**Background**

Drainage contractors survey sewers that people cannot enter. They need a tethered inspection crawler: a vehicle that drives into a pipe from a manhole and sends back pictures of the wall. An operator at the surface steers it.

**Goals**

- Work in pipes from 400 mm bore upwards. Hold the camera on the centreline in bores of 500 to 700 mm, and change height in 20 s or less.
- View the whole wall: turn without end about the pipe's axis, one turn in 12 s or less, and look 90° to either side.
- Light the pipe, and show the tether behind when reversing.
- Drive at 25 m/min and pull 120 N steadily at the ground.
- Pass debris 45 mm high under the belly.
- Carry a 0.5 kg laser profiling ring at the camera.

**Constraints**

- Mass up to 28 kg, for two people. Length up to 800 mm with the tether fitting, to stand in a 1,000 mm manhole chamber. It is lowered level on a two-leg sling.
- IP68, at 4 m of water. Sewage, grit and grease, up to 40 °C.
- Existing reel: 120 m of 7.5 mm tether with an aramid strength member, two 0.75 mm² power cores each way and one signal pair. Supply 120 V DC, 5 A at most; the crawler may draw 400 W.
- A dead crawler is hauled back by its tether with up to 1,000 N, also with the camera raised.
- The tether must come off on site.
- 150 a year, at a works cost of no more than 7,000 dollars.
- The maker is a small machine shop. It has no foundry, money for one simple mould, and two fitters for assembly and test.

The designer's answer:

**What the pipe and the tether ask**

- Weight: I allow 25.5 kg, or 250 N. A 120 N pull then needs a grip of 120/250 = 0.48.
- Turning on the spot: with a grip of 0.6 and the axles 132 mm from the middle, scrub resists with at most 0.6 × 250 × 0.132 = 19.8 N·m. Over a 218 mm track that is 91 N a side.
- Recovery: 1,000 N along the tail.
- Supply: 120 m of cable has about 2.8 ohm, out and back.

**Fitting a round pipe**

1. *Four 220 mm wheels, no springs, steered by side speeds.* The belly strips clear the floor by 55 mm. Wheels of 180 mm would leave 35 mm and fail the debris target. Tracks would grip well, but have more joints open to grit.
2. *A bevelled outer shoulder on each tyre.* In a 400 mm pipe the tread's edge, 118 mm from the middle, carries the crawler. The pipe's centre is then √(200² − 118²) = 161 mm above the tread. The lamp's farthest point lies 149 mm from that centre, which leaves 51 mm.

**Two motors for four wheels**

3. *One motor a side.* Four motors would need two more gearheads and drive boards, which would strain the cost aim. The motors are 125 mm long and the hull's room is 82 mm wide, so they lie lengthwise and turn the rear axles through 15:30 bevels. A worm would resist being hauled back.
4. *Five equal spur gears a side, module 1.5, 44 teeth.* They span the 264 mm wheelbase and turn both axles the same way. With a single idler, at least one gear would need a pitch diameter of 132 mm, in a hull 100 mm high. A chain would need a tensioner inside a sealed pocket.
5. *Speed and pull.* 3,300 rpm through 36:1 and 2:1 gives 46 rpm, or 32 m/min. Each side is rated at 9 N·m, so both give 2 × 9/0.11 = 164 N. Turning takes at most 91 × 0.11 = 10 N·m a side, within the 18 N·m peak.
6. *Pinions on their own shafts.* At peak the teeth push sideways with about 1,000 N, their separating force included. With 12.6 mm of overhang and bearings 21 mm apart, the nearer one takes 1,000 × 33.6/21 = 1,600 N, against a static rating of about 2,250 N. The gearhead gives torque only.

**Keeping water out**

7. *Dry gas at 0.5 bar in hull and head.* This exceeds 4 m of water, 0.39 bar, so a small leak blows outward. Each axle has two lip seals back to back, one against water and one against gas loss. Hull and head are separate gas rooms, each with a valve, desiccant and pressure sensor.
8. *A hull milled from one 6061 block.* A casting would need a pattern and a foundry; a welded box would warp at its bearing seats. Its seats for each gear train are bored in one set-up.

**Raising the camera level**

9. *A parallelogram of four 200 mm arms.* It swings 52° and lifts 158 mm, from 207 to 365 mm above the floor. A single arm would tip the camera. A mast would have only about 54 mm between deck and camera axis in a 500 mm pipe, yet need 109 mm of travel, so it would take several sealed stages.
10. *A 500 N self-locking actuator on the diagonal.* The lift needs only 26 mm of its 30 mm stroke. Its lever is shortest at the top: 500 N × 19.3 mm = 9.6 N·m. A 3.6 kg head with ring needs 4.3 N·m there and 7.1 N·m when lowered, before the arms' weight. A 180 N gas spring supplies 3.4 and 6.3 N·m of this, so the screw carries little.
11. *A slip link on the actuator's rod, set to 550 N.* At full height a push from behind of 550 × 0.0193/0.158 = 67 N folds the lift, so the head can fold while the crawler is hauled back. Below about 5° only a downward push folds it, so a guard milled on the lamp's back slopes at 45°.

**Looking all round**

12. *Endless roll, then tilt.* A slip ring passes power and video. Equal 3 W gearmotors drive both axes at 40°/s. The ring, taken 60 mm from the tilt axis, asks 0.5 × 9.81 × 0.06 = 0.3 N·m of either axis. Roll gives 0.7 and tilt 0.6 N·m; the rest is for seal drag and the camera's own imbalance.

**Power in, pull out**

13. *120 V to the hull, 24 V inside.* The peak is 2 × 6.2 + 1.4 + 1 + 0.2 = 15 A at 24 V, the last for the control board itself: 400 W at 90% efficiency. The tether then carries 3.6 A and loses 10 V. Sent down at 24 V, 15 A would lose 42 V.
14. *A hinged tail.* The aramid is pinched between a steel wedge and a cone, so the cores carry no pull. The 8 mm hinge pin sees 1,000/(2 × 50) = 10 MPa in shear. A plug and nut release the tether on site.
15. *A brake resistor.* Hauled wheels drive the motors as generators. Above 27 V a 3.3 ohm resistor takes 27²/3.3 = 221 W into a steel ballast block, with an 80 °C cut-out. Once that opens nothing caps the voltage; a top hauling speed must be worked out.

**How each family is made**

- Housings, hull, outer plates and covers: 6061, milled or turned, then anodised. Deep rooms have round corners for the cutter.
- Axles and lift pins: 420 stainless, turned, hardened and ground.
- Spur gears of the wheel drives: 42CrMo4 bar at 30 HRC, turned and hobbed, with no later hardening to distort them.
- Tail connector and hubs: 316 stainless, turned.
- Lift arms: 304 plate, laser cut, eyes reamed.
- Tyres: NBR cured on the wheel discs; this uses the one mould.
- Gear guard: PA12, printed from powder, so it needs no tool.
- Bought: motors, bevels, actuator, gas spring, bearings, seals, slip ring, cameras, converter and connectors.

**Cables**

- The 120 V wires run behind a fence on the gear guard, apart from the lid's loops.
- Wires to the deck rise inside the rear camera's pedestal.
- The head harness is tied to the upper left arm, with slack at both ends.
- Head and actuator cords have different keys, so they cannot be swapped.

**Order of assembly and service**

1. Rear plate, ballast and converter; then axles, motor unit and idlers.
2. Side plates and seal carriers, then boards, gear guard and tail.
3. Lid with pedestal and rear camera; plug in its pigtails before closing.
4. Lift base, arms, actuator, cradle and gas spring; then the head, built on the bench and closed by the cradle, and the lamp.
5. Tether plug, hubs and wheels; gas fill and leak test.

The motor unit lifts out upward with the gear pockets closed. The axle seals come out with their carriers.

**Check against the brief**

- 400 mm bore: met, 51 mm over the lamp. The camera sits about 45 mm above centre there.
- Centreline, 500 to 700 mm: met; it reaches bores of about 480 to 765 mm.
- Height change: met, 13 s of the 20 s allowed.
- Roll and tilt: met in range, endless and 100° each way. The 9 s turn, against 12 s, is to be tested with cold seals.
- Light and rear view: provided; picture quality to be tested.
- Speed: met, 32 m/min against 25. Pull: the motors give 164 N against 120 N; grip of 0.48 to be tested.
- Debris: met, 55 mm against 45.
- Ring: to be tested with cold seals; its weight takes about half of each head drive's torque. The camera face has no threads for it, so it must clamp round the camera's front, ahead of the fork; the clamp isn't drawn yet.
- Mass: 25.5 kg estimated against 28 kg, to be confirmed by weighing. Length: met, 714 mm, and 721 mm at the worst tilt, against 800 mm.
- Level lowering: two eyes stand abreast of the estimated centre of mass; balance to be tested.
- IP68 at 4 m, and 40 °C: to be tested. By estimate, the LEDs of lamp and camera come nearest their limit. In grit and sewage, seal wear and pitting of the 420 axles also need tests.
- Supply: 3.6 A of 5 A is met; 400 W, with nothing to spare, only if the converter reaches 90%; to be tested. Below that, the drive boards' current limits must come down.
- Tether removal on site: met, by the plug and its nut.
- Recovery: not yet met where an edge catches the lamp's ends; the rest is to be tested. The lift folds less readily when low: about 250 N at 20°, and below about 5° more than the haul itself. A centred camera in a 500 mm bore stands at about 4°. The guard behind the lamp turns the haul into a downward push, of which 550 × 0.035/0.2 = 96 N folds the lift there. With a friction of 0.4 the slope passes on (1 − 0.4)/(1 + 0.4) = 0.43 of the haul, so 96/0.43 = 224 N is enough. A fixed edge that the crawler passed on its way in can catch the lamp only by as much as the lift has risen from its lowest. The guard covers the top 25 mm, which is a lift of 7°; from there a level push of about 760 N folds the lift. At the lamp's round ends it covers less: 15 mm at 50 mm from the middle, where a level push would need 550 × 0.035/0.015 = 1,280 N, so an edge that catches just below it there can still hold the head. What has sunk lower since can still hold the head; whether recovery must cover that is to be asked of the buyer. Before release the guard must reach down to cover 25 mm at the lamp's ends too, and must have freed a caught head under haul.
- Cost: not costed; parts and hours must be priced against 7,000 dollars, and two fitters' time for 150 a year worked out, before release. Two motors, repeated axles, gears and arms, bought drives and a single mould serve it.
- Other trade-offs: there is no parking brake, only shorted motors and gear drag; the buyer has yet to say on what slope it must stand. The 10 mm gear keys are highly loaded if one front wheel takes a side's full peak: 18/0.0075 = 2,400 N on 5 × 2 mm of flank makes 240 MPa. Their fatigue life must be worked out, and a second key drawn opposite each if it falls short, since the gears are only 10 mm wide.

design.py (build123d, millimetres) builds the pieces and their assembly, and ends with product, the parts list, where each made piece names the folder of its shop programs. Its other words: bodies: what moves as one, the first standing still; joins: how the copies of a body hold; joints: a tree, each at 0 in the pose drawn; stops: copies that meet at the end of a range; loops: pins that close a linkage; couples: gears, screws, belts and cables; rolls: how it runs on the floor; cables: drawn only; order: each copy with the way it comes from, and how far; show: about six seconds of the product at work; along: threaded on before the wire is fixed; yearly: how many are made in a year; spec: the ratings, loads, sizes and flows of such a product; drives: what moves each axis; tools: tool points with their payload. Part 1 of 4:

FILE: design.py
"""Tethered pipe inspection crawler: four driven wheels, parallel lift, pan-and-tilt camera, lamp, rear camera, hinged tail.

x is right, y forward, z up. Places on the hull are measured from its middle, at axle height.
"""

from functools import cache
from math import acos, asin, atan2, cos, degrees, hypot, pi, radians, sin, tan

from build123d import *


UP, DOWN, RIGHT, LEFT, AHEAD, BACK = (0, 0, 1), (0, 0, -1), (1, 0, 0), (-1, 0, 0), (0, 1, 0), (0, -1, 0)
SIDES = (-1, 1)
ON = (Align.CENTER, Align.CENTER, Align.MIN)
UNDER = (Align.CENTER, Align.CENTER, Align.MAX)

# Metric screws (ISO 261, 273, 4762, 10642, 7380) and O-ring grooves (width, depth by cord)
PITCH = {2: 0.4, 2.5: 0.45, 3: 0.5, 4: 0.7, 5: 0.8, 6: 1, 8: 1.25}
TAP_DRILL = {2: 1.6, 2.5: 2.05, 3: 2.5, 4: 3.3, 5: 4.2, 6: 5, 8: 6.8}
CLEARANCE = {2: 2.4, 2.5: 2.9, 3: 3.4, 4: 4.5, 5: 5.5, 6: 6.6}
CAP_HEAD = {2: 3.8, 2.5: 4.5, 3: 5.5, 4: 7, 5: 8.5, 6: 10, 8: 13}
HEX_KEY = {2: 1.5, 2.5: 2, 3: 2.5, 4: 3, 5: 4, 6: 5, 8: 6}
SUNK_HEAD = 2.24
GROOVE = {1: (1.4, 0.75), 1.5: (2, 1.15), 2: (2.7, 1.5)}
LEAD_IN = 0.4
SLIP, TIGHT = 0.03, 0.03  # play of a sliding fit, interference of a press fit
N7, K5, FREE_RING = 0.02, 0.01, 0.01  # each bearing has one ring pressed, the outer or the inner, and play at the other
BOARD_T = 1.6

# Wheels
WHEEL_R, WHEEL_W, WHEEL_X = 110, 36, 100
TREAD_W, TREAD_BLOCKS, TREAD_GAP, TREAD_DEEP = 18, 28, 11, 4
SHOULDER_R = 79
RIM_R, RIM_W, LIP_R, LIP_Z, DISH_R = 93, 15, 75, 28, 71  # disc inside the tyre
WEB_Z, WEB_T = 2, 5
HUB_X, HUB_D, HUB_W, HUB_PILOT, HUB_L = 84, 58, 18, 26, 38
WHEEL_PCD, WASHER_T, HUB_BOLT_GRIP = 44, 3, 12

# Spur train in each side wall: axle gear, three idlers, axle gear
MODULE, TEETH, BACKLASH = 1.5, 44, 0.12
GEAR_STEP = MODULE * TEETH
AXLE_Y = 2 * GEAR_STEP
IDLER_YS = (-GEAR_STEP, 0, GEAR_STEP)
GEAR_X, GEAR_W, GEAR_WINDOW, GEAR_WINDOW_R = 47.5, 10, 12, 22
B6002, B6001, B6804, B6800 = (15, 32, 9, 20.4), (12, 28, 8, 17.1), (20, 32, 7, 23.8), (10, 19, 5, 12.9)  # bore, outside, width, inner ring
B6902, B6903 = (15, 28, 7, 19.2), (17, 30, 7, 21.2)

# Hull
HULL_X, HULL_Y, HULL_Z, CHIN, HULL_CORNER = 59, 184, 50, 23, 3
ROOM_X, ROOM_Y, ROOM_R, LEDGE_Z = 41, 172, 10, 21
END_ROOM_X, END_FLOOR, WELL_Y, WELL_FROM, FLOOR = 35, -30, 110, -70, -42
POCKET_X, POCKET_R = 46, 36  # gear pockets
BAY_X, BAY_LOBE_X, BAY_TOP, BAY_SILL, BAY_BOTTOM, BAY_DEEP, BAY_R = 50, 26, 33, 10, -15, 14, 6  # wiring bay behind the rear plate
BAY_SEAL_X, BAY_SEAL_TOP, BAY_SEAL_BOTTOM = 52.7, 45.5, -21
SEAL_LAND = 2.7  # from a room's edge to the middle of its 2 mm cord
PLATE_T, PLATE_Y, PLATE_CORNER, PLATE_EDGE = 8, 181, 20, 1
LID_X, LID_T, LID_SPIGOT, LID_PAD, LID_EDGE = 56, 6, 3, 8, 0.5
DECK = HULL_Z + LID_T
REAR_T, REAR_NOTCH_X, REAR_NOTCH = 10, 47, 3
REAR_Y = -HULL_Y - REAR_T
SKID_X, SKID_W, SKID_T, SKID_L = 55, 14, 5, 318
LID_SCREWS = [(s * 50.5, y) for s in SIDES for y in (-174, -120, -60, 60, 120, 174)]  # the lifting eyes hold its middle
SIDE_SCREWS = [(a * y, b * z) for y, z in ((30, 45), (90, 45), (140, 45), (165, 31)) for a in SIDES for b in SIDES]
REAR_SCREWS = [(s * 11, z) for z in (38.6, 2) for s in SIDES]  # under the tail bracket, each in an O-ring
REAR_SCREW_SUNK, REAR_DOWEL, REAR_DOWELS = 4.5, (4, 12), [(s * 20, -14) for s in SIDES]
SKID_SCREW_X, SKID_SCREW_YS = 54, (-120, 0, 120)
VALVE_AT, GLAND_AT, BUTTON_AT = (-45, 26), (45, 26), (38, -7)
GLAND_THREAD, BUTTON_THREAD = 10, 12  # M10 x 1, M12 x 1
EYE_X, EYE_Y, EYE_SHANK, EYE_SEAT = 52, 8, 13, 18  # DIN 580 M6 eyes for a two-leg sling, outside the lift and abreast of the centre of mass

# Axles, bearings and seals
AXLE_FROM, AXLE_TO, BEVEL_SEAT, HUB_SEAT, COLLAR_D = 16, 121, 11, 12, 20
INNER_BEARING_X = POCKET_X - B6002[2]
BEARING_LIP_D = 26
BEVEL_KEY, GEAR_KEY, HUB_KEY = (4, 20, 16), (5, 47.5, 10), (4, 86, 20)  # DIN 6885 A: width, from x, length
CLIP_X, CLIP_GROOVE, CLIP_T = 17.85, 9, 1.1  # DIN 6799 9
CARRIER_SPIGOT, CARRIER_D, CARRIER_W, CARRIER_NOSE, CARRIER_L, CARRIER_PCD = 40, 58, 11, 34, 24, 49
SEAL_D, SEAL_W, SEAL_GRIP, CARRIER_GRIP = 26, 7, 0.2, 5
SEAL_TRACK, GUARD_T, GUARD_GAP = 15, 2, 0.3  # the carrier's lip keeps the seals in and grit out
IDLER_END, IDLER_COLLAR, IDLER_BEARING_X = 8, 16, 49

# Drive motors, and bevel pairs that a gear maker cuts to these sizes
MOTOR_X, MOTOR_D, MOTOR_L, MOTOR_PILOT, MOTOR_PCD, MOTOR_SHAFT, MOTOR_SHAFT_L = 20.5, 40, 125, 26, 34, 8, 26
PINION_TEETH, CROWN_TEETH, BEVEL_FACE = 15, 30, 8
PINION_KEY, PINION_COLLAR_R, PINION_PHASE = (2, 4.5, 20), 9, 2 * 360 / PINION_TEETH
PINION_BEARING_AT, PINION_SPACER, PINION_CLIP = 28, 14, (14.3, 1)  # from the bevels' apex; DIN 471 15
PINION_STACK = 2 * B6902[2] + PINION_SPACER
BULKHEAD_X, BULKHEAD_T, BULKHEAD_TOP, RETAINER = 39.5, PINION_STACK + 5, 20.5, (75, 36, 1.9)
MOTOR_Y = PINION_BEARING_AT + BULKHEAD_T - AXLE_Y
BULKHEAD_SCREWS, BULKHEAD_SCREW_SUNK, BULKHEAD_GRIP = (8, 25), 6.5, 11  # from the motors' face
BULKHEAD_DOWEL, BULKHEAD_DOWEL_X, BULKHEAD_DOWEL_AT, BULKHEAD_DOWEL_OUT = (6, 12), 24, 25, 4  # its foot slides up to these, which sets the mesh
BALLAST_Y, BALLAST_L, BALLAST_H, BALLAST_SCREW_Y, BALLAST_SCREW_Z = 83, 32, 18, 9, -29
CONVERTER, CONVERTER_Y = (61, 58, 13), 140  # half brick, on the hull's floor
CONVERTER_SCREWS = [(a * 25.4, b * 24.15) for a in SIDES for b in SIDES]
RESISTOR, RESISTOR_SCREWS = (46, 25, 9), [(s * 18, 0) for s in SIDES]  # brake resistor, on the ballast
CUT_OUT, CUT_OUT_X, CUT_OUT_SCREW_Y = (10, 20, 4.5), 29.5, -6.5  # its thermal switch, beside it
BALLAST_W = 2 * ROOM_X - 1  # it is screwed to the left wall and stands clear of the right one

# Board tray
TRAY_T, TRAY_X, TRAY_FROM, TRAY_TO, TRAY_SLOT_Y, TRAY_GRIP, STANDOFF_D, STANDOFF_H = 1.9, 40.8, -120, 168, 116, 6, 4.2, 6
TRAY_SCREWS = [(s * 37.7, y) for s in SIDES for y in (-115, 115, 158)]
CONTROL_SIZE, CONTROL_Y, POWER_XS = (72, 106), -57, (-25.5, -8.5, 8.5, 25.5)  # side-entry sockets: left drive, inlet, brake resistor, right drive
CONTROL_HOLES = [(s * 31, y) for s in SIDES for y in (-48, 31)]
DRIVE_SIZE, DRIVE_X, DRIVE_Y = (36, 72), 19.5, 64
DRIVE_HOLES = [(a * 13, b * 31) for a in SIDES for b in SIDES]
MODEM, MODEM_Y = (60, 44, 12), 148
MODEM_HOLES = [(s * 26, 0) for s in SIDES]
STANDOFFS = [*((x, CONTROL_Y + y) for x, y in CONTROL_HOLES), *((s * DRIVE_X + x, DRIVE_Y + y) for s in SIDES for x, y in DRIVE_HOLES), *((x, MODEM_Y + y) for x, y in MODEM_HOLES)]
BOARD_Z = LEDGE_Z + STANDOFF_H

# Guard over the bevel gears
COWL_X, COWL_FROM, COWL_TO, COWL_LEGS, COWL_T, COWL_GRIP = 40.7, -171.5, -118.5, 3.2, 2, 7
COWL_SCREWS = [(s * 37.7, -158) for s in SIDES]
FENCE_X, FENCE_FROM, FENCE_T, FENCE_H, HOOK_Y, HOOK_L = 31, -156, 1.6, 15, -149, 6  # the 120 V wires run between this fence and the right wall

# Tail: places along it are measured from its hinge
TAIL_Z, TAIL_DROOP, TAIL_STANDOFF, TAIL_PIN = 20, 5, 22.5, 8
TAIL_PIN_SCREW = (5, 16)  # set screw from below
FLANGE_X, FLANGE_TOP, FLANGE_BOTTOM, FLANGE_T = 28, 28, -24, 8
EAR_X, EAR_T, EAR_R = 21.8, 9, 11
TAIL_Y = REAR_Y - FLANGE_T - TAIL_STANDOFF
TAIL_SCREWS = [(s * 21, z) for s in SIDES for z in (21, -18)]
KNUCKLE_D, KNUCKLE_FLATS, KNUCKLE_TO, KNUCKLE_END = 48, 43, 22, 41
TAIL_THREAD, PLUG_THREAD, TAIL_PITCH = 30, 22, 1.5  # M30 x 1.5, M22 x 1.5
SOCKET_D, SOCKET_AT, PLUG_AT, PLUG_INSERT_D, PLUG_INSERT_L, PLUG_FLANGE_TO, PLUG_END = 18, 16, 24, 12, 8, 44, 63
MOUTH_D, MOUTH_AT, PLUG_KEY, NUT_THREAD_AT, CONTACT_L = 21, 30, (3, 31.5, 8), 34, 5  # the key enters 9.5 from home, the thread 7, the contacts 5
WEDGE_AT, WEDGE_L, CORES_D, PLUG_RING_AT = 41, 12, 5.5, 26.8
WIRE_ROOM_D, WIRE_ROOM_AT = 15, 6
CONTACTS_D, CUP_D, CUP_L = 6.5, 1.6, 3  # solder cups behind both inserts
RIB_W, SOCKET_RIB_R, PLUG_RIB_R, RIB_PLAY = 2, 8.4, 6.7, 0.1  # a rib clocks each insert to its shell's key
KNUCKLE_FILLS, PLUG_FILLS, FILL_SCREW = (8, 14), (34, 39), (3, 4)  # resin goes in at one hole until it shows at the other
LEAD_D, LEAD_AT, LEAD_WAY = 5, 10, (0.7071, -0.7071, 0)
STUFFING_AT, STUFFING_CONE, STUFFING_L, STUFFING_THREAD, GLAND_HEAD_AT, GLAND_HEAD = 12, 1.1, 5, 8.5, 25, 3  # the lead's gland, from the tail's axis
LOCK_NUT_D, LOCK_NUT_FLATS, LOCK_NUT_AT, LOCK_NUT_HEX, LOCK_NUT_END = 42, 36, 24, 33, 48
NUT_HOLE_D, NUT_HOLE_AT, NUT_HOLE_ANGLE = 3, 28.5, 150
CAP_NUT_FLATS, CAP_NUT_AT, CAP_NUT_END = 32, 52, 74
SLEEVE_AT, SLEEVE_COLLAR, SLEEVE_FLATS, SLEEVE_D, SLEEVE_MOUTH, SLEEVE_END = 66, 26, 21, 20, 15, 134
TETHER_D, PLUG_BORE, SLEEVE_BORE, MOUTH_L = 7.5, 8, 9, 24
TAIL_RISE = TAIL_DROOP + degrees(atan2(KNUCKLE_TO, KNUCKLE_FLATS / 2) + asin(TAIL_STANDOFF / hypot(KNUCKLE_TO, KNUCKLE_FLATS / 2)))

# Rear camera on its pedestal
PEDESTAL_Y, PEDESTAL_L = -124, 32
PEDESTAL_STEPS = ((39, 8), (35, 15), (26, 42))  # half width, height
PEDESTAL_PANEL, PEDESTAL_NOTCH, PEDESTAL_GROOVE = (42, 22), (52, 4), (3, 1.5)
PEDESTAL_SCREWS = [(a * 30.5, b * 9) for a in SIDES for b in SIDES]
RISER_D, HOUSING_SCREW_X, HOUSING_SCREW_SUNK = 14, 21.5, 3.2  # wire passage and screws from above
REAR_CAM, REAR_CAM_Y, REAR_CAM_R = (70, 36, 38), -146, 5  # wide, high, long
REAR_CAM_Z = DECK + PEDESTAL_STEPS[2][1] + REAR_CAM[1] / 2
REAR_POCKET, REAR_LEDGE, REAR_WELL = (48, 19), 6, (34, 30)
REAR_BEZEL_SCREWS = [(a * 31.2, b * 10) for a in SIDES for b in SIDES]
REAR_LED_X, REAR_BOARD_SCREW_X, REAR_LENS_SCREW_X, REAR_LENS_D = 14.5, 20.5, 7.5, 8
REAR_LED_PORT, REAR_LENS_PORT = 14, 9
DECK_SOCKETS, HARNESS_D = [(-10.5, 3), (6.5, 3)], 5  # for the head harness and the actuator
PANEL_THREAD, PANEL_L, CORD_THREAD, CORD_PLUG_AT, CORD_PLUG_END = 12, 7, 8, 5, 34  # M8 connectors, IEC 61076-2-104, in M12 x 1 holes
BEZEL_T, GLASS_T, GLASS_LAP = 5, 3, 3.5

# Lift
LIFT_Y, LIFT_Z, LIFT_GAP, ARM_L, LIFT_RANGE = -85, 72, 36, 200, 52
ARM_X, ARM_T, ARM_W, BUSH_D, LIFT_PIN = 30.5, 6.35, 16, 10, 8
CHEEK_X, CHEEK_T, CHEEK_R = 38, 7, 12
BASE_L, BASE_T, BASE_X, BUTTRESS_X, BUTTRESS_H = 38, 6, 65, 53, 36
BASE_SCREWS = [(a * 24, b * 12) for a in SIDES for b in SIDES]
SADDLE_T = LIFT_Z - DECK - ARM_W / 2 - 0.3  # arms and struts lie on it while their pin goes in
STOP_PIN, STOP_REACH, PIN_LEAD = (6, 14), 22, 0.8  # the lower arms meet these pins at the top
STOP_AT = Vector(STOP_REACH, (ARM_W + STOP_PIN[0]) / 2).rotate(Axis.Z, LIFT_RANGE)
ARM_CLIP_X, CHEEK_CLIP_X, CLIP_SLOT = ARM_X - 1, CHEEK_X + CHEEK_T + 0.1, 0.75  # DIN 6799 6
PIN_END, STRUT_PIN_CLIPS = CHEEK_X + CHEEK_T + 3, [s * (CHEEK_CLIP_X + CLIP_SLOT / 2) for s in SIDES]
LIFT_PIN_CLIPS = [STRUT_PIN_CLIPS[0], *(s * (ARM_CLIP_X + CLIP_SLOT / 2) for s in SIDES)]
PIVOT_CAP_D, PIVOT_CAP_L, PIVOT_CAP_THREAD = 19, 15, 12
KNOB_D, KNOB_L = 13, 11
STRUT_X, STRUT_EYE_W, STRUT_EYE_BORE, BUSH_GRIP = 17.1, 14, 12, 0.1  # actuator on the diagonal
STRUT_L, STRUT_SLOPE = hypot(ARM_L, LIFT_GAP), atan2(LIFT_GAP, ARM_L)
STRUT_STROKE, RAM_D, TUBE_D, TUBE_END, RAM_END = 30, 10, 26, 134, 167.5
LINK_FROM, LINK_FLOOR, LINK_SLIT, SLIT_END = 135.5, 194, 2, 193  # the slip link has a whole stroke of room on the rod, either way; its slit drains it
LUG_Y, LUG_END, LINK_SCREW_Y, LINK_SCREWS, DISC_STACK = 15, 158, 10, (141, 152), (4.2, 10, 2.4)
SPRING_X, SPRING_EYE, STUD_AT, STUD_THREAD = 21, (8, 14, 8), 20, 6  # gas spring between the left arms: its eyes' bore, outside and width
SPRING_L, SPRING_SLOPE = hypot(ARM_L - 2 * STUD_AT, LIFT_GAP), atan2(LIFT_GAP, ARM_L - 2 * STUD_AT)
SPRING_FREE, SPRING_STROKE, SPRING_TUBE = 195, 60, 105  # it still pushes at the lift's top stop
STUD_CLIP_AT = ARM_X - SPRING_X + SPRING_EYE[2] / 2 + 0.1
TIE_YS = (10, 20)  # ties for the head harness

# Cradle and lamp: measured from where the head's axis leaves the cradle
HEAD_Y, HEAD_Z = 156, 97
CRADLE_X, CRADLE_T, CRADLE_TOP, CRADLE_BOTTOM = 54, 28, 38, DECK - HEAD_Z  # lowered, it stands on the deck
CRADLE_PIN_Y, CRADLE_PIN_Z = LIFT_Y + ARM_L - HEAD_Y, LIFT_Z - HEAD_Z
CRADLE_BORE, CRADLE_DEEP, CRADLE_SOCKET_Z, CRADLE_VALVE_Z, BARREL_SCREW_HOLE = 62.4, 21, 24.5, -7, 3.2
LAMP_W, LAMP_H, LAMP_Z, LAMP_BACK, LAMP_T = 110, 50, 37, -18, 26
LAMP_FOOT_X, LAMP_FOOT_T, LAMP_WAIST = 31, 8, (51.5, 20)
LAMP_GUARD = 26  # how far the guard reaches behind the lamp; its slope turns a haul into a push that folds the lift
LAMP_BOLT_X, LAMP_BOLT_Y = 20, -23
LAMP_EAR_X, LAMP_EAR_TOP, LAMP_EAR_BOTTOM, LAMP_SCREW_X, LAMP_SCREW_Z = 38, -2, -13, 31, -7.5  # two ears hang before the cradle's face
JACK_FLANGE, JACK_NOSE, JACK_THREAD_L, JACK_SUNK, JACK_RING_AT = (12.8, 2.9), (7, 9.5), 6, 5.5, 6  # the lamp plugs itself in as it is set down
LAMP_POCKET, LAMP_DEEP, LAMP_WIRE_Y, LAMP_WIRE_Z, LAMP_WIRE_D = (90, 30), 12, -11, -8, 6
LAMP_SCREWS = [*((a * 30, b * 21.7) for a in SIDES for b in SIDES), (-51.7, 0), (51.7, 0)]
LAMP_BOARD_SCREWS = [(s * 22, 0) for s in SIDES]

# Head roll: places along its axis
BARREL_FLANGE, BARREL_D, BARREL_BORE, BARREL_L, BARREL_FLOOR, BARREL_SPIGOT, BARREL_PCD = 75.6, 66, 58, 80, 43, 7, 69.6
BARREL_ANGLES, BARREL_GRIP = (0, 75, 135, 225, 285), 7  # from below: a driver passes the lowered lift's pins and arms
FRONT_BEARING_AT, SEAL_LAND_D, HEAD_SEAL_D, HEAD_SEAL_W, NOSE_AT, NOSE_D = 60, 25, 35, 4, 59, 46
SEAL_CONE_D, SEAL_CONE_L = 22.4, 4  # leads the seals' lips on to their land
FINE_MODULE, FINE_TEETH, FINE_PINION, FINE_W, FINE_BACKLASH = 0.6, 51, 17, 4, 0.06
PINION_STEP, FINE_STEP = FINE_MODULE * (FINE_TEETH + FINE_PINION) / 2, FINE_MODULE * FINE_TEETH
ROLL_GEAR_AT, ROLL_GEAR_W, SPINDLE_FROM, SPINDLE_FLANGE_AT, SPINDLE_FLANGE_D, SPINDLE_PILOT = 36, 6, 31.5, 80.5, 50, 28
MOTOR_PLATE_AT, MOTOR_PLATE_T, POST_R, POST_ANGLES, HEAD_BOARD_AT, HEAD_BOARD_D = 28, 3, 23, (60, 180, 300), 12, 56
SMALL_MOTOR_D, SMALL_MOTOR_L, SMALL_SHAFT, SMALL_SHAFT_L, SMALL_SCREW_R = 16, 40, 3, 14.6, 6
HEAD_PINION_AT, HEAD_PINION_W, SHAFT_FLAT, HEAD_PINION_LEAD, SMALL_CLIP = 8, FINE_W + 1, 1, 0.3, (2.3, 6, 0.6)  # DIN 6799 2.3
SMALL_CLIP_AT = HEAD_PINION_AT + HEAD_PINION_W + 0.05
SLIP_RING_D, SLIP_RING_AT, SLIP_RING_L, SLIP_ROTOR_D, SLIP_ROTOR_L, SLIP_SCREW = 12.4, 33.5, 18, 7.9, 7, (3, 3)
SPINDLE_LAND, SPINDLE_BORE_AT, SPINDLE_BORE, ROTOR_HOLE, BOARD_SLOT = 11, 54, 15, 13, (4, 13.5)  # each passes the slip ring's plugs
VENT_SLOT, VENT_D, VENT_R, VENT_ANGLE = (3, 14.6), 6, 18, 240  # the gas's way past slip ring and motor plate, to fork and camera
ROLL_SENSOR, SENSOR_R, SENSOR_SUNK, ROLL_MAGNET_D, CIRCLIP_LUG_R = (7, 9, 5.5), 18.5, 1, 28, 13.5
SENSOR_ANGLE, SENSOR_WIRE_HOLE, POST_GRIP = 120, 4, 6
FORK_SCREWS = [(a * 10, b * 18) for a in SIDES for b in SIDES]

# Fork and camera: measured from the fork's back, and from the tilt axis
FORK_AT, FORK_X, FORK_Z, FORK_ROOT, FORK_GAP = 85.5, 50, 24, 37, 27
TILT_MOTOR_Y, TILT_MOTOR_X, TILT_MOTOR_ROOM = 21, 35, 25
TILT_IDLER_Y = TILT_MOTOR_Y + PINION_STEP
TILT_Y = TILT_IDLER_Y + FINE_STEP
FORK_POCKET_X, FORK_POCKET_R, FORK_POCKET_FROM, COVER_T, TILT_GEAR_X = 42, 16.5, 8, 3, 43.5
COVER_SCREWS = [*((y, s * 20.8) for y in (5, 38, TILT_Y) for s in SIDES), (TILT_Y + 20.8, 0)]
TRUNNION_END, TRUNNION_FROM, TRUNNION_RING_X, PULLER_THREAD, TILT_RANGE = 9, 18, 19.7, (8, 6), 100  # M8 x 1
WIRE_BORE, LINER_D, LINER_MOUTH = 5, 6, 2
TILT_SEAL_D, TILT_SEAL_X, TILT_GUARD_D = 16, FORK_GAP + 1.5, 10.5
FORK_WINDOW, FORK_WINDOW_DEEP, SENSOR_WAY, SENSOR_WAY_D = 24, 12, 7.2, 4.2
FORK_BOARD, FORK_BOARD_Y, FORK_BOARD_SCREWS, BOARD_RELIEF = (24, 32), 48, [(0, s * 13) for s in SIDES], (26, 20, 1)
SHELL_X, SHELL_Z, SHELL_R, SHELL_FRONT, SHELL_CORNER = 26, 27, 32, 32, 7
SHELL_ROOM, SHELL_FLOOR = (36, 34), -21
FACE_T, FACE_RELIEF, LENS_D, WINDOW_D, HEAD_LED, LED_PORT, LED_WINDOW_D = 10, 2.5, 19, 23, 12, 7, 9
FACE_SCREWS = [(a * 10, b * 23) for a in SIDES for b in SIDES]
ZOOM_SCREW_X = 15.2


# Features that many pieces share

def facing(point, way, x=None):
    """The plane at a point whose normal is way."""
    return Plane(point, x_dir=x or (AHEAD if abs(Vector(way).X) > 0.99 else UP if abs(Vector(way).X) > 0.01 else RIGHT), z_dir=way)


def at(point, way=UP, x=None):
    return facing(point, way, x).location


def circle_of(d, angles=(45, 135, 225, 315)):
    return [(d / 2 * cos(radians(a)), d / 2 * sin(radians(a))) for a in angles]


def holes(points, way, d, depth, lead=0):
    """Holes sunk into the face that looks along way."""
    with Locations(*[at(p, way) for p in points]):
        Cylinder(d / 2, depth, align=UNDER, mode=Mode.SUBTRACT)
        if lead:
            Cone(d / 2, d / 2 + lead, lead, align=UNDER, mode=Mode.SUBTRACT)


def tapped(points, way, d, grip):
    """Blind threads for screws that go in by grip."""
    thread = grip + 2 * PITCH[d]
    holes(points, way, TAP_DRILL[d], thread + 1.6 * PITCH[d])
    holes(points, way, d, thread)


def dowelled(points, way, d, depth, tip=0):
    """Blind reamed holes; the drill goes a little further, and its tip may be drawn."""
    core = round(d - 0.2, 1)
    holes(points, way, d, depth, 0.3)
    holes(points, way, core, depth + 0.6)
    if tip:
        with Locations(*[at(Vector(p) - Vector(way) * (depth + 0.6), way) for p in points]):
            Cone(0, core / 2, tip, align=UNDER, mode=Mode.SUBTRACT)


def countersunk(points, way, d, depth):
    holes(points, way, CLEARANCE[d], depth, (SUNK_HEAD * d - CLEARANCE[d]) / 2)


def counterbored(points, way, d, depth, sunk):
    holes(points, way, CLEARANCE[d], depth)
    holes(points, way, CAP_HEAD[d] + 0.5, sunk)


def rounded(width, height, radius, grow=0):
    """A rectangle with round corners, or round ends, grown all round."""
    with BuildSketch() as outline:
        if 2 * radius == height:
            SlotOverall(width + 2 * grow, height + 2 * grow)
        else:
            RectangleRounded(width + 2 * grow, height + 2 * grow, radius + grow)
    return outline.sketch


def seal_groove(plane, line, cord):
    """The groove for an O-ring that lies on the rim of the sketch line."""
    width, depth = GROOVE[cord]
    with BuildSketch() as band:
        add(Face(line.wire().offset_2d(width / 2)))
        add(Face(line.wire().offset_2d(-width / 2)), mode=Mode.SUBTRACT)
    extrude(plane * band.sketch, -depth, dir=plane.z_dir, mode=Mode.SUBTRACT)


def turned(start, outside, inside=(), lead=LEAD_IN):
    """Half the section of a turned piece about z. Steps are (diameter, up to z), or (diameter, up to z, diameter there) for a cone; outer corners get a lead-in."""
    def chain(steps):
        points, z = [], start
        for d, to, *cone in steps:
            points += [p for p in (Vector(d / 2, z), Vector((cone or [d])[0] / 2, to)) if not points or p != points[-1]]
            z = to
        return points

    ring = chain(outside) + chain(inside or [(0, outside[-1][1])])[::-1]
    corners = []
    for before, corner, after in zip(ring[-1:] + ring, ring, ring[1:] + ring[:1]):
        into, out = corner - before, after - corner
        square = into.normalized().cross(out.normalized()).Z > 0.9
        if lead and square and corner.X and min(into.length, out.length) > 2.2 * lead:
            corners += [corner - into.normalized() * lead, corner + out.normalized() * lead]
        else:
            corners.append(corner)
    with BuildSketch(Plane.XZ) as section:
        Polygon(*[(p.X, p.Y) for p in corners], align=None)
    return section.sketch


def shaft_groove(root, start, width):
    with BuildSketch(Plane.XZ) as section:
        with Locations((root / 2, start)):
            Rectangle(3, width, align=Align.MIN)
    revolve(section.sketch, Axis.Z, mode=Mode.SUBTRACT)


def ring_groove(bore, middle, cord):
    """The groove on a spigot for an O-ring that seals in that bore."""
    width, depth = GROOVE[cord]
    shaft_groove(bore - 2 * depth, middle - width / 2, width)


def key_seat(shaft, width, start, length):
    """A closed keyway on the shaft's +x side, 0.6 of the key deep."""
    plane = facing((shaft / 2 - 0.6 * width, 0, start + length / 2), RIGHT, UP)
    extrude(plane * rounded(length, width, width / 2), width, mode=Mode.SUBTRACT)


def keyway_reach(bore, width):
    return round(bore / 2 + 0.4 * width + 0.3, 1)


def keyway(bore, width, start, length):
    with Locations((0, 0, start)):
        Box(keyway_reach(bore, width), width, length, align=(Align.MIN, Align.CENTER, Align.MIN), mode=Mode.SUBTRACT)


def spanner_flats(across, start, end):
    with BuildSketch(Plane.XY.offset(start)) as waste:
        Circle(across)
        RegularPolygon(across / 2, 6, major_radius=False, mode=Mode.SUBTRACT)
    extrude(waste.sketch, end - start, mode=Mode.SUBTRACT)


def half_tooth(module, teeth, backlash, radius):
    """Half the angle that a 20 degree involute tooth takes up at a radius."""
    pitch, pressure = module * teeth / 2, radians(20)
    roll = acos(min(1, pitch * cos(pressure) / radius))
    return pi / 2 / teeth - backlash / 2 / pitch + tan(pressure) - pressure - tan(roll) + roll


@cache
def spur_outline(module, teeth, backlash):
    """Involute teeth, the first on +x."""
    pitch = module * teeth / 2
    tip, root = pitch + module, pitch - 1.25 * module
    foot = max(pitch * cos(radians(20)), root + 0.35 * module)
    flank = [(r, half_tooth(module, teeth, backlash, r)) for r in (foot, (foot + tip) / 2, tip)]
    hollow = [(root, flank[0][1] + 0.3 * module / root), (root + 0.12 * module, flank[0][1] + 0.08 * module / root), flank[0]]
    step = 2 * pi / teeth
    tooth = [*([(r, s * a) for r, a in arc] for arc in (hollow, flank) for s in SIDES), [(tip, s * flank[2][1]) for s in (-1, 0, 1)],
             [(root, hollow[0][1]), (root, step / 2), (root, step - hollow[0][1])]]
    arcs = [Edge.make_three_point_arc(*[(r * cos(k * step + a), r * sin(k * step + a)) for r, a in arc]) for k in range(teeth) for arc in tooth]
    return Face(Wire.combine(arcs)[0])


def spur_teeth(module, teeth, backlash, start, width):
    extrude(Plane.XY.offset(start) * spur_outline(module, teeth, backlash), width, dir=UP)


# Sealing lines

def room_line():
    return rounded(2 * ROOM_X, 2 * ROOM_Y, ROOM_R, SEAL_LAND)


def pocket_line(grow=SEAL_LAND):
    return rounded(2 * (AXLE_Y + POCKET_R), 2 * POCKET_R, POCKET_R, grow)


def bay_line():
    return Pos(0, (BAY_SEAL_TOP + BAY_SEAL_BOTTOM) / 2) * rounded(2 * BAY_SEAL_X, BAY_SEAL_TOP - BAY_SEAL_BOTTOM, 8)


def rear_window_line(grow=1.8):
    return rounded(*REAR_POCKET, 3.5, grow)


def lamp_line(grow=1.8):
    return rounded(*LAMP_POCKET, LAMP_POCKET[1] / 2, grow)


def shell_line(grow=1.6):
    return rounded(*SHELL_ROOM, 6, grow)


def ring_line(d):
    with BuildSketch() as line:
        Circle(d / 2)
    return line.sketch


def arm_outline(back, radius, corner):
    """Side view of the fork's arm: square behind, round about the tilt axis."""
    with BuildSketch() as outline:
        with BuildLine():
            Polyline((TILT_Y, radius), (back, radius), (back, -radius), (TILT_Y, -radius))
            ThreePointArc((TILT_Y, -radius), (TILT_Y + radius, 0), (TILT_Y, radius))
        make_face()
        if corner:
            fillet(outline.vertices().group_by(Axis.X)[0], corner)
    return outline.sketch


def cover_line(grow=1.5):
    return arm_outline(FORK_POCKET_FROM - grow, FORK_POCKET_R + grow, 7 + grow)


# Hull

def make_hull():
    with BuildPart() as hull:
        Box(2 * HULL_X, 2 * HULL_Y, 2 * HULL_Z)
        chamfer(hull.edges().filter_by(Axis.Z).group_by(Axis.Y)[0], HULL_CORNER)
        with BuildSketch(Plane.YZ):
            for s in SIDES:
                Polygon(*[(s * HULL_Y, CHIN - HULL_Z), (s * (HULL_Y - CHIN), -HULL_Z), (s * HULL_Y, -HULL_Z)][::s], align=None)
        extrude(amount=HULL_X, both=True, mode=Mode.SUBTRACT)
        top, back = Plane.XY.offset(HULL_Z), facing((0, -HULL_Y, 0), BACK)
        for x, y, floor in ((ROOM_X, ROOM_Y, LEDGE_Z), (END_ROOM_X, ROOM_Y, END_FLOOR), (ROOM_X, WELL_Y, END_FLOOR)):
            extrude(top * rounded(2 * x, 2 * y, ROOM_R), floor - HULL_Z, mode=Mode.SUBTRACT)
        extrude(top * Pos(0, (WELL_FROM + WELL_Y) / 2) * rounded(2 * ROOM_X, WELL_Y - WELL_FROM, ROOM_R), FLOOR - HULL_Z, mode=Mode.SUBTRACT)
        seal_groove(top, room_line(), 2)
        tapped([(x, y, HULL_Z) for x, y in LID_SCREWS], UP, 4, 8)
        tapped([(x, y, LEDGE_Z) for x, y in TRAY_SCREWS], UP, 3, TRAY_GRIP)
        tapped([(x, y, LEDGE_Z) for x, y in COWL_SCREWS], UP, 3, COWL_GRIP)
        tapped([(s * EYE_X, EYE_Y, HULL_Z) for s in SIDES], UP, 6, EYE_SHANK - LID_T)
        tapped(bulkhead_screws(), UP, 6, BULKHEAD_GRIP)
        dowelled(bulkhead_dowels(), UP, BULKHEAD_DOWEL[0] - N7, BULKHEAD_DOWEL[1] - BULKHEAD_DOWEL_OUT, 0.3 * BULKHEAD_DOWEL[0])
        tapped(converter_screws(), UP, 3, 7)
        with BuildSketch(back) as bay:
            half = [(BAY_LOBE_X, BAY_SILL), (BAY_LOBE_X, BAY_BOTTOM), (BAY_X, BAY_BOTTOM), (BAY_X, BAY_TOP)]
            Polygon(*half, *[(-x, z) for x, z in half[::-1]], align=None)
            fillet([v for v in bay.vertices() if abs(v.Y - BAY_SILL) > 1], BAY_R)
        extrude(amount=-BAY_DEEP, mode=Mode.SUBTRACT)
        seal_groove(back, bay_line(), 2)
        tapped([(x, -HULL_Y, z) for x, z in REAR_SCREWS], BACK, 4, 6.5)
        dowelled([(x, -HULL_Y, z) for x, z in REAR_DOWELS], BACK, REAR_DOWEL[0] - N7, REAR_DOWEL[1] / 2)
        for s in SIDES:
            way, wall = (s, 0, 0), POCKET_X - ROOM_X
            side = facing((s * HULL_X, 0, 0), way)
            extrude(side * pocket_line(0), POCKET_X - HULL_X, mode=Mode.SUBTRACT)
            seal_groove(side, pocket_line(), 2)
            axles = [(s * POCKET_X, y, 0) for y in (-AXLE_Y, AXLE_Y)]
            holes(axles, way, B6002[1] + FREE_RING, B6002[2], LEAD_IN)
            holes(axles, way, BEARING_LIP_D, POCKET_X - END_ROOM_X)
            holes([(s * POCKET_X, y, 0) for y in IDLER_YS], way, IDLER_END, wall, LEAD_IN)
            tapped([(s * HULL_X, y, z) for y, z in SIDE_SCREWS], way, 4, 8.2)
        countersunk(cross_screws(), LEFT, 4, POCKET_X - ROOM_X)
        tapped([(s * SKID_SCREW_X, y, -HULL_Z) for s in SIDES for y in SKID_SCREW_YS], DOWN, 4, 7)
    return hull.part


def cross_screws():
    """Where the ballast is screwed, from the floor of the left gear pocket."""
    return [(-POCKET_X, BALLAST_Y + s * BALLAST_SCREW_Y, BALLAST_SCREW_Z) for s in SIDES]


def bulkhead_screws():
    return [(0, MOTOR_Y - along, END_FLOOR) for along in BULKHEAD_SCREWS]


def bulkhead_dowels():
    return [(s * BULKHEAD_DOWEL_X, MOTOR_Y - BULKHEAD_DOWEL_AT, END_FLOOR) for s in SIDES]


def converter_screws():
    return [(x, CONVERTER_Y + y, END_FLOOR) for x, y in CONVERTER_SCREWS]


def make_lid():
    with BuildPart() as lid:
        with BuildSketch() as outline:
            with Locations((0, -REAR_T / 2)):
                Rectangle(2 * LID_X, 2 * HULL_Y + REAR_T)
            with Locations((0, EYE_Y)):  # seats for the lifting eyes
                SlotCenterToCenter(2 * EYE_X, EYE_SEAT)
            fillet([v for v in outline.vertices() if abs(v.Y - EYE_Y) < EYE_SEAT and abs(abs(v.X) - LID_X) < 0.01], 10)
        extrude(amount=LID_T)
        chamfer(lid.edges().group_by(Axis.Z)[-1], LID_EDGE)
        extrude(rounded(2 * ROOM_X, 2 * ROOM_Y, ROOM_R, -0.2), -LID_SPIGOT)
        with BuildSketch():  # a pad for the blind threads
            with Locations((0, (PEDESTAL_Y + LIFT_Y) / 2)):
                RectangleRounded(74, 80, 6)
        extrude(amount=-LID_PAD)
        holes([(x, y, LID_T) for x, y in LID_SCREWS], UP, CLEARANCE[4], LID_T)
        tapped([(x, PEDESTAL_Y + y, LID_T) for x, y in PEDESTAL_SCREWS], UP, 4, 7)
        tapped([(x, LIFT_Y + y, LID_T) for x, y in BASE_SCREWS], UP, 5, 16 - SADDLE_T)
        holes([(0, PEDESTAL_Y, LID_T)], UP, RISER_D, LID_T + LID_PAD, LEAD_IN)
        holes([(s * EYE_X, EYE_Y, LID_T) for s in SIDES], UP, CLEARANCE[6], LID_T)
    return lid.part


def make_side_plate():
    with BuildPart() as plate:
        with BuildSketch() as outline:
            Rectangle(2 * PLATE_Y, 2 * HULL_Z)
            chamfer(outline.vertices(), PLATE_CORNER)
        extrude(amount=PLATE_T)
        chamfer(plate.edges().group_by(Axis.Z)[-1], PLATE_EDGE)
        holes([(y, 0, PLATE_T) for y in (-AXLE_Y, AXLE_Y)], UP, CARRIER_SPIGOT, PLATE_T, 0.8)
        tapped([(y + u, v, PLATE_T) for y in (-AXLE_Y, AXLE_Y) for u, v in circle_of(CARRIER_PCD)], UP, 3, CARRIER_GRIP)  # blind, since they lie outside the O-ring
        counterbored([(y, z, PLATE_T) for y, z in SIDE_SCREWS], UP, 4, PLATE_T, 4.2)
        holes([(y, 0, 0) for y in IDLER_YS], DOWN, IDLER_END, 5, LEAD_IN)  # the idler pins dowel the plate
    return plate.part


def make_rear_plate():
    with BuildPart() as plate:
        with BuildSketch():
            with Locations((0, CHIN / 2)):
                Rectangle(2 * LID_X, 2 * HULL_Z - CHIN)
            with Locations((0, CHIN - HULL_Z - REAR_NOTCH)):
                RectangleRounded(2 * REAR_NOTCH_X, 4 * REAR_NOTCH, 2.5, mode=Mode.SUBTRACT)
        extrude(amount=REAR_T)
        holes([(*p, REAR_T) for p in (VALVE_AT, GLAND_AT)], UP, GLAND_THREAD, REAR_T)
        holes([(*BUTTON_AT, REAR_T)], UP, BUTTON_THREAD, REAR_T)
        tapped([(x, TAIL_Z + z, REAR_T) for x, z in TAIL_SCREWS], UP, 4, 6)
        counterbored([(x, z, REAR_T) for x, z in REAR_SCREWS], UP, 4, REAR_T, REAR_SCREW_SUNK)
        for x, z in REAR_SCREWS:
            seal_groove(facing((x, z, 0), DOWN), ring_line(7.5), 1.5)
        dowelled([(x, z, 0) for x, z in REAR_DOWELS], DOWN, REAR_DOWEL[0] + SLIP, REAR_DOWEL[1] / 2 + 0.5)
    return plate.part


def make_skid():
    with BuildPart() as skid:
        extrude(rounded(SKID_L, SKID_W, 4), SKID_T)
        chamfer(skid.edges().group_by(Axis.Z)[-1], 1.5)
        countersunk([(y, SKID_SCREW_X - SKID_X, SKID_T) for y in SKID_SCREW_YS], UP, 4, SKID_T)
    return skid.part


def motor_screws():
    return [(s * MOTOR_X + u, v) for s in SIDES for u, v in circle_of(MOTOR_PCD)]


def make_bulkhead():
    """Carries both motors and their pinions' bearings. z runs backward from the motors' face, y is up."""
    height = BULKHEAD_TOP - END_FLOOR
    with BuildPart() as bulkhead:
        with Locations((0, END_FLOOR + height / 2)):
            Box(2 * BULKHEAD_X, height, BULKHEAD_T, align=ON)
        holes([(s * MOTOR_X, 0, BULKHEAD_T) for s in SIDES], UP, B6902[1] + FREE_RING, PINION_STACK, LEAD_IN)
        holes([(s * MOTOR_X, 0, 0) for s in SIDES], DOWN, MOTOR_PILOT, BULKHEAD_T, LEAD_IN)
        holes([(x, z, 0) for x, z in motor_screws()], DOWN, CLEARANCE[3], BULKHEAD_T)
        counterbored([(0, BULKHEAD_TOP, along) for along in BULKHEAD_SCREWS], AHEAD, 6, height, BULKHEAD_SCREW_SUNK)
        with BuildSketch(Plane.XZ.offset(-END_FLOOR)):
            with Locations(*[(s * BULKHEAD_DOWEL_X, BULKHEAD_T) for s in SIDES]):
                SlotCenterToCenter(2 * (BULKHEAD_T - BULKHEAD_DOWEL_AT), BULKHEAD_DOWEL[0] + 0.05, rotation=90)
        extrude(amount=-BULKHEAD_DOWEL_OUT - 0.5, mode=Mode.SUBTRACT)
    return bulkhead.part


def make_bearing_retainer():
    with BuildPart() as retainer:
        with BuildSketch():
            RectangleRounded(*RETAINER[:2], 3)
            with Locations(*[(s * MOTOR_X, 0) for s in SIDES]):
                Circle(MOTOR_PILOT / 2, mode=Mode.SUBTRACT)
            with Locations(*motor_screws()):
                Circle(CLEARANCE[3] / 2, mode=Mode.SUBTRACT)
        extrude(amount=RETAINER[2])
    return retainer.part


def make_pinion_spacer():
    with BuildPart() as spacer:
        revolve(turned(0, [(B6902[3] - 0.2, PINION_SPACER)], [(B6902[0] + 0.1, PINION_SPACER)], 0.3), Axis.Z)
    return spacer.part


def make_ballast():
    with BuildPart() as ballast:
        with Locations((-ROOM_X, 0, 0)):
            Box(BALLAST_W, BALLAST_L, BALLAST_H, align=(Align.MIN, Align.CENTER, Align.MIN))
        tapped([(x, y, BALLAST_H) for x, y in RESISTOR_SCREWS], UP, 3, 7)
        tapped([(CUT_OUT_X, CUT_OUT_SCREW_Y, BALLAST_H)], UP, 3, 10 - CUT_OUT[2])
        tapped([(-ROOM_X, s * BALLAST_SCREW_Y, BALLAST_SCREW_Z - FLOOR) for s in SIDES], LEFT, 4, 7)
    return ballast.part


def make_tray():
    with BuildPart() as tray:
        with BuildSketch() as outline:
            with Locations((0, (TRAY_FROM + TRAY_TO) / 2)):
                Rectangle(2 * TRAY_X, TRAY_TO - TRAY_FROM)
            fillet(outline.vertices().group_by(Axis.Y)[0], 2)
            fillet(outline.vertices().group_by(Axis.Y)[-1], 7)
            with Locations((0, TRAY_SLOT_Y)):
                SlotOverall(60, 14, mode=Mode.SUBTRACT)
            with Locations(*TRAY_SCREWS):
                Circle(CLEARANCE[3] / 2, mode=Mode.SUBTRACT)
            with Locations(*STANDOFFS):
                Circle(STANDOFF_D / 2, mode=Mode.SUBTRACT)
        extrude(amount=TRAY_T)
    return tray.part


def make_gear_guard():
    """Shuts the bevel gears in; the lid's pigtails lie on it, and its fence keeps them from the 120 V wires."""
    top = COWL_LEGS + COWL_T
    with BuildPart() as guard:
        with BuildSketch(Plane.XY.offset(COWL_LEGS)) as plate:
            with Locations((0, (COWL_FROM + COWL_TO) / 2)):
                Rectangle(2 * COWL_X, COWL_TO - COWL_FROM)
            fillet(plate.vertices().group_by(Axis.Y)[0], ROOM_R)
        extrude(amount=COWL_T)
        with BuildSketch():  # rails and bosses that stand on the hull's ledges
            with Locations(*[(s * (COWL_X - 1.5), COWL_SCREWS[0][1]) for s in SIDES]):
                Rectangle(3, TRAY_FROM - COWL_SCREWS[0][1] - 0.5, align=(Align.CENTER, Align.MIN))
            with Locations(*COWL_SCREWS):
                Circle(2.9)
        extrude(amount=COWL_LEGS)
        with Locations((FENCE_X, FENCE_FROM, top)):
            Box(FENCE_T, COWL_TO - FENCE_FROM, FENCE_H, align=Align.MIN)
        with Locations((FENCE_X, HOOK_Y, top + FENCE_H)):  # the wires are clipped in past its tip
            Box(ROOM_X - FENCE_X - 1.5, HOOK_L, FENCE_T, align=(Align.MIN, Align.MIN, Align.MAX))
        holes([(x, y, top) for x, y in COWL_SCREWS], UP, CLEARANCE[3], top)
    return guard.part

# Drive train and wheels: z points outward, away from the hull's middle plane

def make_axle():
    with BuildPart() as axle:
        revolve(turned(AXLE_FROM, [(BEVEL_SEAT - SLIP, INNER_BEARING_X), (B6002[0] + K5, GEAR_X + GEAR_W), (COLLAR_D, HULL_X), (B6903[0] + K5, HULL_X + B6903[2]),
                                   (SEAL_TRACK, HUB_X), (HUB_SEAT - SLIP, AXLE_TO)]), Axis.Z)
        shaft_groove(CLIP_GROOVE, CLIP_X, CLIP_T + 0.05)
        for shaft, key in ((BEVEL_SEAT, BEVEL_KEY), (B6002[0], GEAR_KEY), (HUB_SEAT, HUB_KEY)):
            key_seat(shaft, *key)
        tapped([(0, 0, AXLE_TO)], UP, 6, HUB_BOLT_GRIP)
    return axle.part


def gear_windows():
    holes([(x, y, GEAR_W) for x, y in circle_of(2 * GEAR_WINDOW_R, range(30, 360, 60))], UP, GEAR_WINDOW, GEAR_W)


def make_axle_gear():
    with BuildPart() as gear:
        spur_teeth(MODULE, TEETH, BACKLASH, 0, GEAR_W)
        holes([(0, 0, GEAR_W)], UP, B6002[0] + SLIP, GEAR_W, LEAD_IN)
        keyway(B6002[0], GEAR_KEY[0], 0, GEAR_W)
        gear_windows()
    return gear.part


def make_idler():
    with BuildPart() as gear:
        spur_teeth(MODULE, TEETH, BACKLASH, 0, GEAR_W)
        holes([(0, 0, GEAR_W)], UP, B6001[1] - N7, GEAR_X + GEAR_W - IDLER_BEARING_X, LEAD_IN)
        holes([(0, 0, GEAR_W)], UP, 24, GEAR_W)
        gear_windows()
    return gear.part


def make_idler_pin():
    with BuildPart() as pin:
        revolve(turned(ROOM_X + 0.5, [(IDLER_END - 0.02, POCKET_X), (IDLER_COLLAR, IDLER_BEARING_X), (B6001[0] - FREE_RING, HULL_X - 1.7), (IDLER_END - 0.02, HULL_X + 4)]), Axis.Z)
    return pin.part


def make_seal_carrier():
    with BuildPart() as carrier:
        flange = PLATE_T + CARRIER_W
        revolve(turned(0, [(CARRIER_SPIGOT - SLIP, PLATE_T), (CARRIER_D, flange), (CARRIER_NOSE, CARRIER_L)],
                       [(B6903[1] + FREE_RING, B6903[2]), (SEAL_D, CARRIER_L - GUARD_T), (SEAL_TRACK + 2 * GUARD_GAP, CARRIER_L)]), Axis.Z)
        ring_groove(CARRIER_SPIGOT, PLATE_T / 2, 1.5)
        holes([(x, y, flange) for x, y in circle_of(CARRIER_PCD)], UP, CLEARANCE[3], CARRIER_W)
    return carrier.part


def make_hub():
    with BuildPart() as hub:
        revolve(turned(0, [(HUB_D, HUB_W), (HUB_PILOT - 0.05, HUB_L)], [(HUB_SEAT, HUB_L)], 0.3), Axis.Z)
        keyway(HUB_SEAT, HUB_KEY[0], 0, HUB_L)
        tapped([(x, y, HUB_W) for x, y in circle_of(WHEEL_PCD)], UP, 6, 16 - WEB_T)
    return hub.part


def make_wheel_disc():
    with BuildPart() as disc:
        revolve(turned(0, [(2 * RIM_R, RIM_W), (2 * RIM_R, LIP_Z, 2 * LIP_R), (2 * LIP_R, WHEEL_W)],
                       [(2 * DISH_R, WEB_Z), (HUB_PILOT, WEB_Z + WEB_T), (2 * DISH_R, WHEEL_W)], 0), Axis.Z)
        chamfer([e for e in disc.edges().filter_by(GeomType.CIRCLE) if e.radius < HUB_PILOT or (e.radius < LIP_R - 1 and e.center().Z > WHEEL_W - 1)], 0.8)
        holes([(x, y, WEB_Z + WEB_T) for x, y in circle_of(WHEEL_PCD)], UP, CLEARANCE[6], WEB_T)
    return disc.part


def make_tyre():
    with BuildPart() as tyre:
        with BuildSketch(Plane.XZ):
            Polygon((RIM_R, 0), (WHEEL_R - TREAD_DEEP - 1, 0), (WHEEL_R, 1.5), (WHEEL_R, TREAD_W), (SHOULDER_R, WHEEL_W), (LIP_R, WHEEL_W), (LIP_R, LIP_Z), (RIM_R, RIM_W), align=None)
        revolve(axis=Axis.Z)
        with BuildSketch():
            with PolarLocations(WHEEL_R, TREAD_BLOCKS, start_angle=180 / TREAD_BLOCKS):
                RectangleRounded(2 * TREAD_DEEP, TREAD_GAP, 1.5)
        extrude(amount=WHEEL_W, mode=Mode.SUBTRACT)
    return tyre.part


# Tail: z runs backward from the hinge, y is up

def make_tail_bracket():
    with BuildPart() as bracket:
        with BuildSketch():
            with Locations((0, (FLANGE_TOP + FLANGE_BOTTOM) / 2)):
                RectangleRounded(2 * FLANGE_X, FLANGE_TOP - FLANGE_BOTTOM, 4)
            Rectangle(2 * (EAR_X + EAR_T), 2 * EAR_R)
        extrude(amount=FLANGE_T)
        hinge = FLANGE_T + TAIL_STANDOFF
        with BuildSketch(Plane.YZ.offset(EAR_X), Plane.YZ.offset(-EAR_X - EAR_T)):
            with Locations((0, hinge)):
                Circle(EAR_R)
                Rectangle(2 * EAR_R, hinge, align=(Align.CENTER, Align.MAX))
        extrude(amount=EAR_T)
        holes([(EAR_X + EAR_T, 0, hinge)], RIGHT, TAIL_PIN + SLIP, 2 * (EAR_X + EAR_T), LEAD_IN)
        counterbored([(x, y, FLANGE_T) for x, y in TAIL_SCREWS], UP, 4, FLANGE_T, 4)
    return bracket.part


def on_lead(radius):
    """A point on the axis of the tail lead's gland."""
    return Vector(LEAD_WAY).normalized() * radius + Vector(0, 0, LEAD_AT)


def rib_slot(reach, start, end):
    with Locations((0, 0, start)):
        Box(reach + RIB_PLAY, RIB_W + RIB_PLAY, end - start, align=(Align.MIN, Align.CENTER, Align.MIN), mode=Mode.SUBTRACT)


def make_knuckle():
    with BuildPart() as knuckle:
        flat = KNUCKLE_FLATS / 2
        revolve(turned(-TAIL_STANDOFF - 2, [(KNUCKLE_D, KNUCKLE_TO), (TAIL_THREAD - 2.2, KNUCKLE_TO + 3), (TAIL_THREAD, KNUCKLE_END - 1), (TAIL_THREAD, KNUCKLE_END, TAIL_THREAD - 2)], lead=0), Axis.Z)
        with BuildSketch(Plane.YZ):  # side view: a round back, and a heel that rests on the flange
            Circle(flat)
            Rectangle(KNUCKLE_FLATS, KNUCKLE_END + 1, align=(Align.CENTER, Align.MIN))
            heel = lambda y: (y, -(TAIL_STANDOFF + y * sin(radians(TAIL_DROOP))) / cos(radians(TAIL_DROOP)))
            Polygon((-flat, 0), heel(-flat), heel(-4), (0, -flat), (0, 0), align=None)
        extrude(amount=flat, both=True, mode=Mode.INTERSECT)
        holes([(flat, 0, 0)], RIGHT, TAIL_PIN + SLIP, KNUCKLE_FLATS)
        holes([(0, -flat, 0)], BACK, TAIL_PIN_SCREW[0], flat)
        holes([(0, 0, KNUCKLE_END)], UP, MOUTH_D, KNUCKLE_END - MOUTH_AT + 0.3, 0.5)
        holes([(0, 0, MOUTH_AT - 0.3)], UP, SOCKET_D, MOUTH_AT - 0.3 - SOCKET_AT, 0.8)
        keyway(MOUTH_D, PLUG_KEY[0] + 0.1, MOUTH_AT, KNUCKLE_END - MOUTH_AT)
        holes([(0, 0, KNUCKLE_END)], UP, WIRE_ROOM_D, KNUCKLE_END - WIRE_ROOM_AT)
        rib_slot(SOCKET_RIB_R, SOCKET_AT - CUP_L - 1, SOCKET_AT)
        fills = [(0, -flat, z) for z in KNUCKLE_FILLS]
        holes(fills, BACK, TAP_DRILL[FILL_SCREW[0]], flat)
        holes(fills, BACK, FILL_SCREW[0], FILL_SCREW[1] + 1.5)
        mouth, core = [on_lead(KNUCKLE_D / 2)], GLAND_THREAD - 1
        holes(mouth, LEAD_WAY, LEAD_D + 0.2, KNUCKLE_D / 2)
        holes(mouth, LEAD_WAY, core, KNUCKLE_D / 2 - STUFFING_AT)
        holes(mouth, LEAD_WAY, GLAND_THREAD, STUFFING_THREAD)
        with Locations(at(on_lead(STUFFING_AT), LEAD_WAY)):
            Cone(LEAD_D / 2 + 0.1, core / 2, STUFFING_CONE, align=UNDER, mode=Mode.SUBTRACT)
    return knuckle.part


def make_plug_body():
    with BuildPart() as plug:
        revolve(turned(PLUG_AT, [(SOCKET_D - 0.05, MOUTH_AT), (MOUTH_D - 0.1, KNUCKLE_END), (27, PLUG_FLANGE_TO), (PLUG_THREAD, LOCK_NUT_END), (PLUG_THREAD - 2.2, LOCK_NUT_END + 3), (PLUG_THREAD, PLUG_END - 1), (PLUG_THREAD, PLUG_END, PLUG_THREAD - 2)],
                       [(PLUG_INSERT_D, WEDGE_AT), (PLUG_INSERT_D, WEDGE_AT + WEDGE_L, PLUG_BORE), (PLUG_BORE, PLUG_END)]), Axis.Z)
        ring_groove(SOCKET_D, PLUG_RING_AT, 1.5)
        key_seat(MOUTH_D, *PLUG_KEY)
        rib_slot(PLUG_RIB_R, PLUG_AT, PLUG_AT + PLUG_INSERT_L)
        holes([(-MOUTH_D / 2, 0, z) for z in PLUG_FILLS], LEFT, FILL_SCREW[0], MOUTH_D / 2)
    return plug.part


def make_tether_wedge():
    """The cores pass through it; the aramid lies round it, and a pull pinches that in the plug's cone."""
    with BuildPart() as wedge:
        revolve(turned(WEDGE_AT, [(PLUG_INSERT_D - SLIP, WEDGE_AT + WEDGE_L, PLUG_BORE - SLIP)], [(CORES_D, WEDGE_AT + WEDGE_L)], 0), Axis.Z)  # seated without the fibres
    return wedge.part


def nut_hole():
    """The way that the hole in the lock nut's collar looks."""
    return Vector(RIGHT).rotate(Axis.Z, NUT_HOLE_ANGLE)


def make_lock_nut():
    with BuildPart() as nut:
        revolve(turned(LOCK_NUT_AT, [(LOCK_NUT_D, LOCK_NUT_END - 2.5), (LOCK_NUT_D, LOCK_NUT_END, LOCK_NUT_FLATS - 1)],
                       [(TAIL_THREAD + 0.6, NUT_THREAD_AT), (TAIL_THREAD, KNUCKLE_END), (TAIL_THREAD + 0.6, PLUG_FLANGE_TO), (PLUG_THREAD + 0.4, LOCK_NUT_END)]), Axis.Z)
        spanner_flats(LOCK_NUT_FLATS, LOCK_NUT_HEX, LOCK_NUT_END)
        holes([nut_hole() * LOCK_NUT_D / 2 + Vector(0, 0, NUT_HOLE_AT)], nut_hole(), NUT_HOLE_D, LOCK_NUT_D / 2)
    return nut.part


def make_cap_nut():
    with BuildPart() as nut:
        revolve(turned(CAP_NUT_AT, [(CAP_NUT_FLATS + 4.5, CAP_NUT_END - 2), (CAP_NUT_FLATS + 4.5, CAP_NUT_END, CAP_NUT_FLATS - 1)], [(PLUG_THREAD, CAP_NUT_END)]), Axis.Z)
        spanner_flats(CAP_NUT_FLATS, CAP_NUT_AT + 4, CAP_NUT_END)
    return nut.part


def make_sleeve():
    with BuildPart() as sleeve:
        collar, hexagon = CAP_NUT_END + 3, CAP_NUT_END + 10
        revolve(turned(SLEEVE_AT, [(PLUG_THREAD - 2, SLEEVE_AT + 1, PLUG_THREAD), (PLUG_THREAD, CAP_NUT_END - 2.5), (PLUG_THREAD - 2.2, CAP_NUT_END), (SLEEVE_COLLAR, collar), (SLEEVE_FLATS + 3, hexagon),
                                   (SLEEVE_D + 0.5, SLEEVE_END, SLEEVE_D - 0.5)], [(SLEEVE_BORE, SLEEVE_END - MOUTH_L), (SLEEVE_MOUTH, SLEEVE_END)]), Axis.Z)
        spanner_flats(SLEEVE_FLATS, collar, hexagon)
    return sleeve.part


# Rear camera

def make_pedestal():
    with BuildPart() as pedestal:
        for half, height in PEDESTAL_STEPS:
            extrude(rounded(2 * half, PEDESTAL_L, 2), height)
        top, back = PEDESTAL_STEPS[2][1], facing((0, -PEDESTAL_L / 2, 0), BACK)
        extrude(back * Pos(0, (PEDESTAL_STEPS[1][1] + top) / 2) * rounded(*PEDESTAL_PANEL, 3), -3, mode=Mode.SUBTRACT)
        extrude(back * rounded(PEDESTAL_NOTCH[0], 2 * PEDESTAL_NOTCH[1], 3), -3, mode=Mode.SUBTRACT)
        with Locations((0, -PEDESTAL_L / 2, PEDESTAL_STEPS[0][1])):
            Box(2 * PEDESTAL_STEPS[0][0], PEDESTAL_GROOVE[1], PEDESTAL_GROOVE[0], align=(Align.CENTER, Align.MIN, Align.MIN), mode=Mode.SUBTRACT)
        holes([(0, 0, top)], UP, RISER_D, top)
        for z, way in ((0, DOWN), (top, UP)):
            seal_groove(facing((0, 0, z), way), ring_line(19.5), 1.5)
        counterbored([(x, y, PEDESTAL_STEPS[1][1]) for x, y in PEDESTAL_SCREWS], UP, 4, PEDESTAL_STEPS[1][1], 2)
        tapped([(s * HOUSING_SCREW_X, 0, top) for s in SIDES], UP, 3, 7.2)
    return pedestal.part
